We supply packaging lines whose pick-and-place arms lift single sheets of paper, film and flat bags. We want our own series of flat vacuum suction cups as replaceable wear parts.

1. Five sizes, named 15, 20, 24, 30 and 40, must hold 5.5, 8.5, 12, 19 and 33 N at −0.6 bar. Users load them with a safety factor of 4 on a level sheet.
2. While gripping, they must fit free patches of work 18, 24, 29, 35 and 46 mm across.
3. They must fit the barbed stems already on the arms, up to the seat face:
   - 15, 20 and 24: 6 mm across, 6.5 mm long, barb 6.7 mm
   - 30: 14 mm across, 15 mm long, barb 15.5 mm
   - 40: 12 mm across, 14 mm long, barb 13 mm
4. From seat face to relaxed sealing edge, allow 12 mm at most for the three small sizes and 25 mm for the two large ones.
5. Suction and the release puff share one air passage, at least 3 mm clear.
6. Thin sheets must not crease or be drawn into the passage. Nothing may transfer that spoils later printing or gluing.
7. Sheets may lie up to 5° out of square with the arm.
8. An operator must change a worn cup by hand, without tools.
9. A full head carries ten cups, two of each size. Together they may weigh 25 g.
10. Use is indoors and dry, at 10 to 40 °C, without oil.
11. We expect to sell 100,000 of each size a year, in packs of ten of one size. Making cost should stay under €0.25 for the small sizes and €0.60 for the large ones.
12. We are a general rubber and plastics maker with extrusion, die cutting, injection machines, presses, bonding and a toolroom. Outside suppliers offer turning, stamping, wire forming and liquid silicone.

The designer's answer:

## What the vacuum has to carry

At −0.6 bar the air presses with 0.06 N/mm². The rated forces therefore need effective circles of about 10.8, 13.4, 16.0, 20.1 and 26.5 mm. The free patches allow much larger seals, which is useful because a soft lip doesn't carry its full area before it peels.

With the safety factor of 4, the payloads are 0.14, 0.22, 0.31, 0.48 and 0.84 kg (force / 4 / 9.81). Two paths must carry the full rated force: the floor into the neck, and the neck's grip on the stem.

## Choices that shape the series

| Question | Chosen | Alternative, and why it loses |
|---|---|---|
| Construction | One soft moulding | A soft lip bonded to a stiff neck adds a second part and a bonding step, against a €0.25 target |
| Hold on the stem | Undersized straight socket | A steel band, 5 × 0.6 mm, round each neck adds about 9 g to ten cups and needs a tool |
| Support for the sheet | Broken, staggered ribs | A smooth floor lets the sheet seal over the hole; closed rings trap air between them |
| Material | Natural rubber, 40 Shore A | Silicone costs more and can leave traces that spoil printing; its heat resistance isn't needed here |

## A lip that lies flat without rolling in

Each lip is a smooth cone at 28° to 34° to the sheet. Vacuum flattens it until the sheet meets the rib tips, which stop the stroke.

| Size | Seal diameter | Floor diameter | Stroke | Height | Floor thickness |
|---|---|---|---|---|---|
| 15 | 14.5 | 10 | 0.9 | 10 | 0.9 |
| 20 | 20 | 13.2 | 1.5 | 10.4 | 1.1 |
| 24 | 24 | 17.5 | 1.7 | 10.8 | 1.3 |
| 30 | 31.5 | 23.7 | 2.0 | 23.2 | 1.5 |
| 40 | 40 | 30 | 2.3 | 21.6 | 2.5 |

All sizes are in mm. On sizes 24, 30 and 40, pressure on the floor disc alone gives 14, 26 and 42 N, more than the ratings, as long as the lip stays sealed. Sizes 15 and 20 get 4.7 and 8.2 N from the floor, so their lips must carry a little too.

A thin lip follows paper best, but our presses fill natural rubber reliably only down to a wall of 0.8 mm. Sizes 15 to 30 use that wall and thin to an edge of 0.3 or 0.4 mm over the last 1.3 to 1.5 mm. The short taper fills, and the edge stays supple.

Size 40 needs more. Its lip is 5.8 mm long up the cone, against 4.6 mm on size 30. Under the same pressure the bending moment grows with length squared, about 1.6 times. A 1.3 mm wall is 4.3 times as stiff as one of 0.8 mm, (1.3/0.8)³, and should keep the lip from rolling inward. It thins to 0.4 mm over the outer 3.3 mm.

## Ribs that hold the sheet but pass the air

Each ring has four ribs, 0.3 to 0.7 mm high. Neighbouring rings are turned by 45°, so a gap in one faces a rib in the next. Air runs through the gaps and along the channels to the centre while the sheet lies on the ribs.

Sizes 15 and 20 have one curved ring and four straight bars round the hole. Sizes 24 and 30 have three curved rings, and size 40 has four. The gaps in the curved rings are 1.2 to 2.6 mm wide.

The floor holes are 3.2, 3.5, 3.2, 6.4 and 4.6 mm, all above the 3 mm asked for.

## A neck that is both clamp and seal

The sockets are 4 mm for sizes 15 and 20, 3.5 mm for size 24, 11.2 mm for size 30 and 8 mm for size 40. On their stems the bores stretch by 50%, 71%, 25% and 50%. That stretch grips, seals, and closes the neck behind the barb. The sockets are straight, so the moulding core draws freely and a worn cup should pull off by hand.

Each socket is 0.8 to 1.7 mm deeper than its stem is long. That is to let the neck's end meet the seat face before the stem touches the step at the bottom. A stretched neck also shortens, so this needs a fitting test. I estimate 6%, or 1.0 and 0.9 mm on sizes 30 and 40 (0.06 × 16.7 and 0.06 × 15.5), against 1.7 and 1.5 mm to spare. Sockets 1 mm shallower would leave only 0.7 and 0.5 mm, and the stem would touch the step first.

The highest mean neck stress is on size 40: 33 N over π/4 × (16² − 8²) = 151 mm², or 0.22 MPa. Natural rubber breaks at many times that. Fillets of 0.6 to 1 mm lead the force from the floor into the neck. The three small necks also carry two beads each, of 0.3 mm radius.

At the neck, grip sets the limit before strength does. With friction of 0.5 and a quarter of the grip lost to relaxation, I estimate 12, 13, 17, 29 and 49 N before a cup slides. This still has to be tested.

## Pressing 100,000 of each

| Piece | Material | Process |
|---|---|---|
| Cup 15 | Natural rubber, 40 Shore A | Compression moulding |
| Cup 20 | Natural rubber, 40 Shore A | Compression moulding |
| Cup 24 | Natural rubber, 40 Shore A | Compression moulding |
| Cup 30 | Natural rubber, 40 Shore A | Compression moulding |
| Cup 40 | Natural rubber, 40 Shore A | Compression moulding |

Injection moulding would also make these shapes, with less handling. It needs a costlier tool for each of five sizes and leaves cured runners as scrap. The cost aim favours a weighed slug, cured at about 155 °C in a three-plate mould.

At up to 8 minutes a cure, a single cavity would need 13,300 hours a year for each size. Each mould must therefore hold several cavities.

The process shapes the cup in three ways:

- The plates part at the lip's outer edge and at the neck's end, so no flash crosses the sealing cone.
- The socket has no undercut. The small beads do, but they strip out once the core is drawn and the neck can give.
- The lip thins only towards its edge, which shortens the thin part that the rubber must fill.

## Fitting and changing a cup

Nothing is assembled at our works. We tear off the overflow ring, check that the hole is clear, wash the cup and test it on glass. Each pack holds ten of one size.

The user wets the stem with water and pushes the cup on until its neck meets the seat face. A 0.3 mm radius at the socket's mouth leads the barb in. The cup needs no cable or hose of its own, since all air passes through the stem.

## Check against the brief

| Need | Verdict |
|---|---|
| Holding force | To be tested. Estimated release is 6.1, 10.1, 13.7, 22.8 and 36.8 N. Size 30 needs its width at the soft end of the rubber's tolerance: a 30 mm seal would give 20.7 N, but only 18.5 N there, 3% short. From size 24 up, release grows about with the seal's area, so 31.5 mm keeps 20.4 N (18.5 × (31.5/30)²). If sizes 15 and 40 lose the same share (18.5/20.7), they end at 5.45 and 32.9 N, just short of 5.5 and 33 N. Their seals must be widened or the hardness tolerance narrowed, and cups of the softest rubber must be tested too |
| Free patch | Met: flattened lips measure about 15, 21, 25, 33 and 42 mm (floor diameter plus twice the cone's length), against 18, 24, 29, 35 and 46 mm |
| Existing stems | To be tested. By estimate the stretched necks reach the seat face, with 0.7 and 0.6 mm to spare on sizes 30 and 40 and only 0.4 mm on size 24 (0.8 − 0.06 × 7.3), but seating and grip are unproven |
| Height | Met: at most 10.8 mm small and 23.2 mm large, against 12 and 25 mm |
| Air passage | Met for the bore through the cup: 3.2 mm at its tightest, on sizes 15 and 24, against 3 mm. The drawings must hold these holes within 0.2 mm |
| No creasing, no transfer | To be tested on the users' sheets |
| 5° tilt | To be tested. Across size 40 it means 3.5 mm of rise against 2.3 mm of stroke, so the neck root must give the rest |
| Change by hand | To be tested, above all on the large stems and with size 24's narrower socket |
| Mass of ten | Met by estimate: 23 g (about 20.6 cm³ of rubber at 1.1 g/cm³), which leaves 2 g |
| Indoor, dry, 10 to 40 °C | Met: natural rubber serves from about −40 to 70 °C, and the oil that would swell it is absent |
| Volume | Not shown yet. With 16 cavities, for example, each size would take about 830 press hours a year (13,300/16); the number of cavities is still open and must be set against our free press hours |
| Cost | Not costed. One piece, no insert, natural rubber and compression moulding all serve it, but rubber, press time and trimming must be priced against €0.25 and €0.60 before release |

Three trade-offs remain open:

- **Lip wall:** 0.8 mm is stiffer than very thin film would like. I chose it for a lip we can fill every time, but it has to be tried on the thinnest film. If it leaks there, the wall must be thinner, and our presses must first be shown to fill it.
- **Grip of size 24:** on a slippery stem, after the rubber has relaxed, a 4 mm socket may hold only about 10 N by friction, under the 12 N rating. The 3.5 mm socket stretches 1.4 times as far (71% against 50%). Rubber softens as it stretches, so I count on 1.3 times the grip, or 13 N (10 × 1.3). That is a small margin, so the barb still matters there, and a tighter cup is harder to change by hand. Both have to be tried.
- **Centre of size 30:** the innermost ribs leave an open circle of 9.8 mm, the widest in the series. Thin film should be tried there first.

design.py (build123d, millimetres) builds the pieces and their assembly, and ends with product, the parts list, where each made piece names the folder of its shop programs. Its other words: bodies: what moves as one, the first standing still; joints: a tree, each at 0 in the pose drawn; loose: taken away before the rest moves; order: each copy with the way it comes from, and how far; show: about six seconds of the product at work; part_of: the larger machine; limbs: a latch, tab or flap that bends as part of its piece; yearly: how many are made in a year; spec: the ratings, loads, sizes and flows of such a product; tools: tool points with their payload.

FILE: design.py
"""Flat vacuum suction cups for paper and film: five sizes, each one moulding of natural rubber, 40 Shore A."""

from dataclasses import dataclass
from math import atan2, cos, degrees, radians, sin, tan

from build123d import *


MATERIAL = "rubber NR"
RIBS = 4  # supports in each ring; neighbouring rings are staggered by half a pitch
RIB_CORNER = 0.35  # corner radius of a curved rib, as a share of its width
BAR_CORNER_R = 0.2
LEAST_WALL = 0.8
BEAD_R = 0.3
BEAD_DROPS = (1.0, 1.9)  # below the neck's end
NECK_EDGE_R = 0.3
LEAD_IN_R = 0.3  # at the socket's mouth, for the fitting's barb
# The series has straight sockets: the stretched neck closes behind the fitting's barb, and a worn cup pulls off by hand.
SMALL_SOCKET_D = 4  # grips the G1/8 fitting's stem, 6 across and 6.5 long with a barb of 6.7


@dataclass(frozen=True)
class Cup:
    """The sizes of one cup. Its axis is z, and its lip stands on z = 0."""

    seal_d: float
    height: float
    stroke: float  # lip plane to rib tips
    lip_wall: float  # thickness where the lip leaves the floor
    lip_edge: float  # thickness at the sealing edge
    lip_taper: float  # the lip thins to its edge over this length only, so that it fills
    floor_d: float
    floor_t: float
    neck_d: float
    root_r: float
    socket_d: float
    socket_depth: float
    hole_d: float
    ring_ds: tuple  # centre lines of the rings of curved ribs, from the lip inward
    rib_w: float
    rib_h: float
    rib_gap: float
    newtons: float  # holding force at the working vacuum
    lip_blend_r: float = 2  # blends the taper into the lip's straight back
    bar_circle_d: float = 0  # straight ribs round the hole
    bar_length: float = 0
    bead_drops: tuple = ()

    @property
    def floor_z(self):
        return self.stroke + self.rib_h

    @property
    def back_z(self):
        return self.floor_z + self.floor_t

    @property
    def step_z(self):
        return self.height - self.socket_depth

    @property
    def lip_angle(self):
        return degrees(atan2(self.floor_z, (self.seal_d - self.floor_d) / 2))

    @property
    def rim(self):
        return self.lip_point(0, self.lip_edge)

    @property
    def back_r(self):
        slope = radians(self.lip_angle)
        return self.floor_d / 2 + self.lip_wall / sin(slope) - self.floor_t / tan(slope)

    @property
    def hub_r(self):
        return self.neck_d / 2 + BEAD_R + ROOT_MARGIN

    def lip_point(self, along, above):
        """Radius and height of a point so far up the sealing cone from its edge, and so far into the rubber."""
        slope = radians(self.lip_angle)
        return self.seal_d / 2 - along * cos(slope) + above * sin(slope), along * sin(slope) + above * cos(slope)


CUPS = {
    15: Cup(
        seal_d=14.5, height=10, stroke=0.9, newtons=5.5,
        lip_wall=LEAST_WALL, lip_edge=0.3, lip_taper=1,
        floor_d=10, floor_t=0.9, hole_d=3.2,
        neck_d=8.6, root_r=0.6, bead_drops=BEAD_DROPS, socket_d=SMALL_SOCKET_D,
        socket_depth=7.4,
        ring_ds=(8.2,), rib_w=0.9, rib_h=0.3, rib_gap=1.2, bar_circle_d=4.4, bar_length=1.8,
    ),
    20: Cup(
        seal_d=20, height=10.4, stroke=1.5, newtons=8.5,
        lip_wall=LEAST_WALL, lip_edge=0.3, lip_taper=1,
        floor_d=13.2, floor_t=1.1, hole_d=3.5,
        neck_d=10, root_r=0.8, bead_drops=BEAD_DROPS, socket_d=SMALL_SOCKET_D,
        socket_depth=7.4,
        ring_ds=(10.4,), rib_w=1, rib_h=0.4, rib_gap=1.2, bar_circle_d=5.4, bar_length=2.8,
    ),
    24: Cup(
        seal_d=24, height=10.8, stroke=1.7, newtons=12,
        lip_wall=LEAST_WALL, lip_edge=0.3, lip_taper=0.8,
        floor_d=17.5, floor_t=1.3, hole_d=3.2,
        neck_d=9.5, root_r=1, bead_drops=BEAD_DROPS,
        socket_d=3.5,  # tighter on the same stem than the smaller cups, for the higher force
        socket_depth=7.3,
        ring_ds=(14.6, 9.8, 5), rib_w=1.1, rib_h=0.5, rib_gap=1.8,
    ),
    30: Cup(
        seal_d=31.5, height=23.2, stroke=2, newtons=19,
        lip_wall=LEAST_WALL, lip_edge=0.4, lip_taper=0.9,
        floor_d=23.7, floor_t=1.5, hole_d=6.4,
        neck_d=15.6, root_r=1,
        socket_d=11.2,  # grips a G1/4 fitting's stem, 14 across and 15 long with a barb of 15.5
        socket_depth=16.7,
        ring_ds=(19.6, 15.3, 11), rib_w=1.2, rib_h=0.5, rib_gap=2.6,
    ),
    40: Cup(
        seal_d=40, height=21.6, stroke=2.3, newtons=33,
        lip_wall=1.3, lip_edge=0.4, lip_taper=2, lip_blend_r=6,  # the thick root keeps the lip from rolling in under load
        floor_d=30, floor_t=2.5, hole_d=4.6,
        neck_d=16, root_r=1,
        socket_d=8,  # grips a G1/4 fitting's stem, 12 across and 14 long with a barb of 13
        socket_depth=15.5,
        ring_ds=(23.4, 17.8, 12.2, 6.6), rib_w=1.5, rib_h=0.7, rib_gap=2,
    ),
}

# Where the cups stand, with room for a lip to spread: x and y on their lips; x, y and the turn of the ribs on their necks.
LIP_DOWN = {15: (-59.5, -41), 20: (-40.8, -40), 24: (-17.5, -38), 30: (11.6, -36.5), 40: (48.7, -34)}
LIP_UP = {15: (-62, 42, 15), 20: (-41.5, 44, -5), 24: (-18, 43.5, -20), 30: (12, 42, -30), 40: (51, 46, 10)}

PICK_LIFT = 25  # the host arm's stroke
NECK_TILT = 5  # the neck gives at its root on slanted work
ROOT_MARGIN = 0.02  # between the stiff rubber and the rubber that bends
VACUUM_BAR = -0.6
SAFETY = 4  # on a level sheet
GRAVITY = 9.81


def flat_cup(size):
    lip_crown = size.lip_point(size.lip_taper, size.lip_wall)
    root = (size.neck_d / 2, size.back_z)
    neck_edge = (size.neck_d / 2, size.height)
    mouth = (size.socket_d / 2, size.height)
    rib_plane = Plane.XY.offset(size.floor_z)
    with BuildPart() as cup:
        # Lip, floor and neck, with the stepped air passage
        with BuildSketch(Plane.XZ) as profile:
            with BuildLine():
                Polyline(
                    (size.hole_d / 2, size.floor_z),
                    (size.floor_d / 2, size.floor_z),
                    (size.seal_d / 2, 0),
                    size.rim,
                    lip_crown,
                    (size.back_r, size.back_z),
                    root,
                    neck_edge,
                    mouth,
                    (size.socket_d / 2, size.step_z),
                    (size.hole_d / 2, size.step_z),
                    close=True,
                )
            make_face()
            fillet(profile.vertices().sort_by_distance(lip_crown)[0], size.lip_blend_r)
            fillet(profile.vertices().sort_by_distance(root)[0], size.root_r)
            fillet(profile.vertices().sort_by_distance(neck_edge)[0], NECK_EDGE_R)
            fillet(profile.vertices().sort_by_distance(mouth)[0], LEAD_IN_R)
            for drop in size.bead_drops:
                with Locations((size.neck_d / 2, size.height - drop)):
                    Circle(BEAD_R)
        revolve(axis=Axis.Z)

        # Broken rings carry the sheet; their gaps lead the air to the hole
        for ring, ring_d in enumerate(size.ring_ds):
            with BuildSketch(rib_plane) as ribs:
                Circle((ring_d + size.rib_w) / 2)
                Circle((ring_d - size.rib_w) / 2, mode=Mode.SUBTRACT)
                with PolarLocations(ring_d / 2, RIBS, start_angle=ring * 180 / RIBS):
                    Rectangle(2 * size.rib_w, size.rib_gap, mode=Mode.SUBTRACT)
                fillet(ribs.vertices(), RIB_CORNER * size.rib_w)
            extrude(amount=-size.rib_h)

        # On the two smallest cups the inner supports are straight
        if size.bar_length:
            with BuildSketch(rib_plane):
                with PolarLocations(size.bar_circle_d / 2, RIBS):
                    RectangleRounded(size.rib_w, size.bar_length, BAR_CORNER_R)
            extrude(amount=-size.rib_h)
    return cup.part


def make_cup_15():
    return flat_cup(CUPS[15])


def make_cup_20():
    return flat_cup(CUPS[20])


def make_cup_24():
    return flat_cup(CUPS[24])


def make_cup_30():
    return flat_cup(CUPS[30])


def make_cup_40():
    return flat_cup(CUPS[40])


def on_lip(number):
    return Location((*LIP_DOWN[number], 0))


def on_neck(number):
    x, y, turn = LIP_UP[number]
    return Location((x, y, CUPS[number].height), (180, 0, -turn))


def lip_flex(number):
    """Under vacuum the unbroken lip spreads flat, level with the rib tips. Each twelfth of it bends about its tangent, in mid-wall."""
    size, centre = CUPS[number], Vector(*LIP_DOWN[number])
    slope = radians(size.lip_angle)
    # A thin lip folds at the rib tips' level, and one with a thick root further out
    rise = size.stroke - (size.lip_wall - LEAST_WALL) * cos(slope)
    fold_r, fold_z = size.lip_point(rise / sin(slope), size.lip_wall / 2)
    ribs_r = max((size.ring_ds[0] + size.rib_w) / 2 + ROOT_MARGIN, size.hub_r)
    side, far = max(size.seal_d / 4, size.hub_r), size.seal_d
    # Direction of each twelfth in one quarter, and the corners that bound it
    quarter = {15: ((ribs_r, 0), (far, side)), 45: ((side, side), (far, far)), 75: ((0, ribs_r), (side, far))}
    limbs = []
    for turn in range(0, 360, 90):
        for angle, corners in quarter.items():
            out = Vector(1, 0).rotate(Axis.Z, turn + angle)
            a, b = (Vector(corner).rotate(Axis.Z, turn) for corner in corners)
            limbs.append({
                "name": f"Cup {number}-lip {len(limbs) + 1}", "of": f"Cup {number}-1",
                "box": [[min(a.X, b.X), min(a.Y, b.Y), -1], [max(a.X, b.X), max(a.Y, b.Y), size.floor_z - ROOT_MARGIN]],
                "at": list(centre + out * fold_r + Vector(0, 0, fold_z)), "axis": [out.Y, -out.X, 0],
                "range": [0, round(size.lip_angle)],
            })
    return limbs


def neck_flex(number):
    """The thick neck tilts as one with the floor under it; the thin rubber round its root gives."""
    size = CUPS[number]
    return {
        "name": f"Cup {number}-neck", "of": f"Cup {number}-1",
        "box": [[-size.hub_r, -size.hub_r, -1], [size.hub_r, size.hub_r, size.height + 1]],
        "at": [*LIP_DOWN[number], size.floor_z + size.floor_t / 2], "axis": [0, 1, 0], "range": [-NECK_TILT, NECK_TILT],
    }


def pose(numbers, gripping, lift=0, tilt=0):
    """A moment of the pick cycle. A cup that grips is shorter by its stroke."""
    move = {}
    for n in numbers:
        move |= {f"pick {n}": lift - gripping * CUPS[n].stroke, neck_flex(n)["name"]: tilt}
        move |= {limb["name"]: gripping * limb["range"][1] for limb in lip_flex(n)}
    return move


def pick_cycle(numbers):
    return [
        {"move": pose(numbers, gripping=True), "seconds": 0.6},  # vacuum draws the ribs down on the work
        {"move": pose(numbers, gripping=True, lift=PICK_LIFT), "seconds": 0.7},
        {"move": pose(numbers, gripping=True, lift=PICK_LIFT, tilt=NECK_TILT), "seconds": 0.2},  # the neck gives as the arm sways
        {"move": pose(numbers, gripping=True, lift=PICK_LIFT, tilt=-NECK_TILT), "seconds": 0.4},
        {"move": pose(numbers, gripping=True, lift=PICK_LIFT), "seconds": 0.2},
        {"move": pose(numbers, gripping=True), "seconds": 0.7},
        {"move": pose(numbers, gripping=False), "seconds": 0.4},  # blow-off: the lip springs back
    ]


if __name__ == "__main__":
    cup_15, cup_20, cup_24, cup_30, cup_40 = make_cup_15(), make_cup_20(), make_cup_24(), make_cup_30(), make_cup_40()
    assembly = Compound(children=[
        on_lip(15) * cup_15,  # Cup 15-1
        on_lip(20) * cup_20,  # Cup 20-1
        on_lip(24) * cup_24,  # Cup 24-1
        on_lip(30) * cup_30,  # Cup 30-1
        on_lip(40) * cup_40,  # Cup 40-1
        on_neck(15) * cup_15,  # Cup 15-2
        on_neck(20) * cup_20,  # Cup 20-2
        on_neck(24) * cup_24,  # Cup 24-2
        on_neck(30) * cup_30,  # Cup 30-2
        on_neck(40) * cup_40,  # Cup 40-2
    ])

product = {
    "name": "Flat vacuum suction cups for paper and film, sizes 15 to 40",
    "yearly": 50000,  # 100,000 of each size, sold in tens of one size and not as a mixed set
    "part_of": "vacuum pick-and-place arm",  # which carries the fitting, hose, valves and ejector
    "pieces": {f"Cup {n}": {"folder": f"cup_{n}", "material": MATERIAL, "finish": "#f09c3c rubber"} for n in CUPS},
    "bodies": {
        **{f"spare {n}": [f"Cup {n}-2"] for n in reversed(CUPS)},
        **{f"cup {n}": [f"Cup {n}-1"] for n in CUPS},
    },
    "joints": [
        # At work the host arm moves the cup by a barbed stem, on which only friction keeps it from twisting
        *({"name": f"pick {n}", "type": "slide", "on": "spare 40", "moves": f"cup {n}", "loose": True,
           "at": [*LIP_DOWN[n], size.height], "axis": [0, 0, 1], "range": [-size.stroke, PICK_LIFT]}
          for n, size in CUPS.items()),
        *({"name": f"take spare {n}", "type": "slide", "on": "spare 40", "moves": f"spare {n}", "loose": True,
           "at": [*LIP_UP[n][:2], 0], "axis": [0, 0, 1], "range": [0, PICK_LIFT]}
          for n in CUPS if n != 40),
    ],
    "limbs": [limb for n in CUPS for limb in (*lip_flex(n), neck_flex(n))],
    "tools": [
        {"on": f"Cup {n}-1", "at": [*LIP_DOWN[n], size.stroke], "payload_kg": round(size.newtons / SAFETY / GRAVITY, 2)}
        for n, size in CUPS.items()
    ],
    # Each cup is complete as moulded and trimmed; they are only set out
    "order": [{"put": [f"Cup {n}-{copy}"], "from": [0, 0, 1], "travel": PICK_LIFT} for copy in (2, 1) for n in reversed(CUPS)],
    "show": pick_cycle([20, 30]) + pick_cycle([15, 24, 40]),
    "spec": {
        "grams": 23,
        # The holding force hangs from the stem and pulls on the neck; it doesn't press on the ground
        "loads": [{"on": f"Cup {n}-1", "newtons": size.newtons, "way": [0, 0, -1]} for n, size in CUPS.items()],
        "flows": [
            {"of": "air", "bar": VACUUM_BAR, "in": [*LIP_DOWN[n], size.stroke / 2], "out": [*LIP_DOWN[n], size.height - 1], "bore": 3}
            for n, size in CUPS.items()
        ],
    },
}
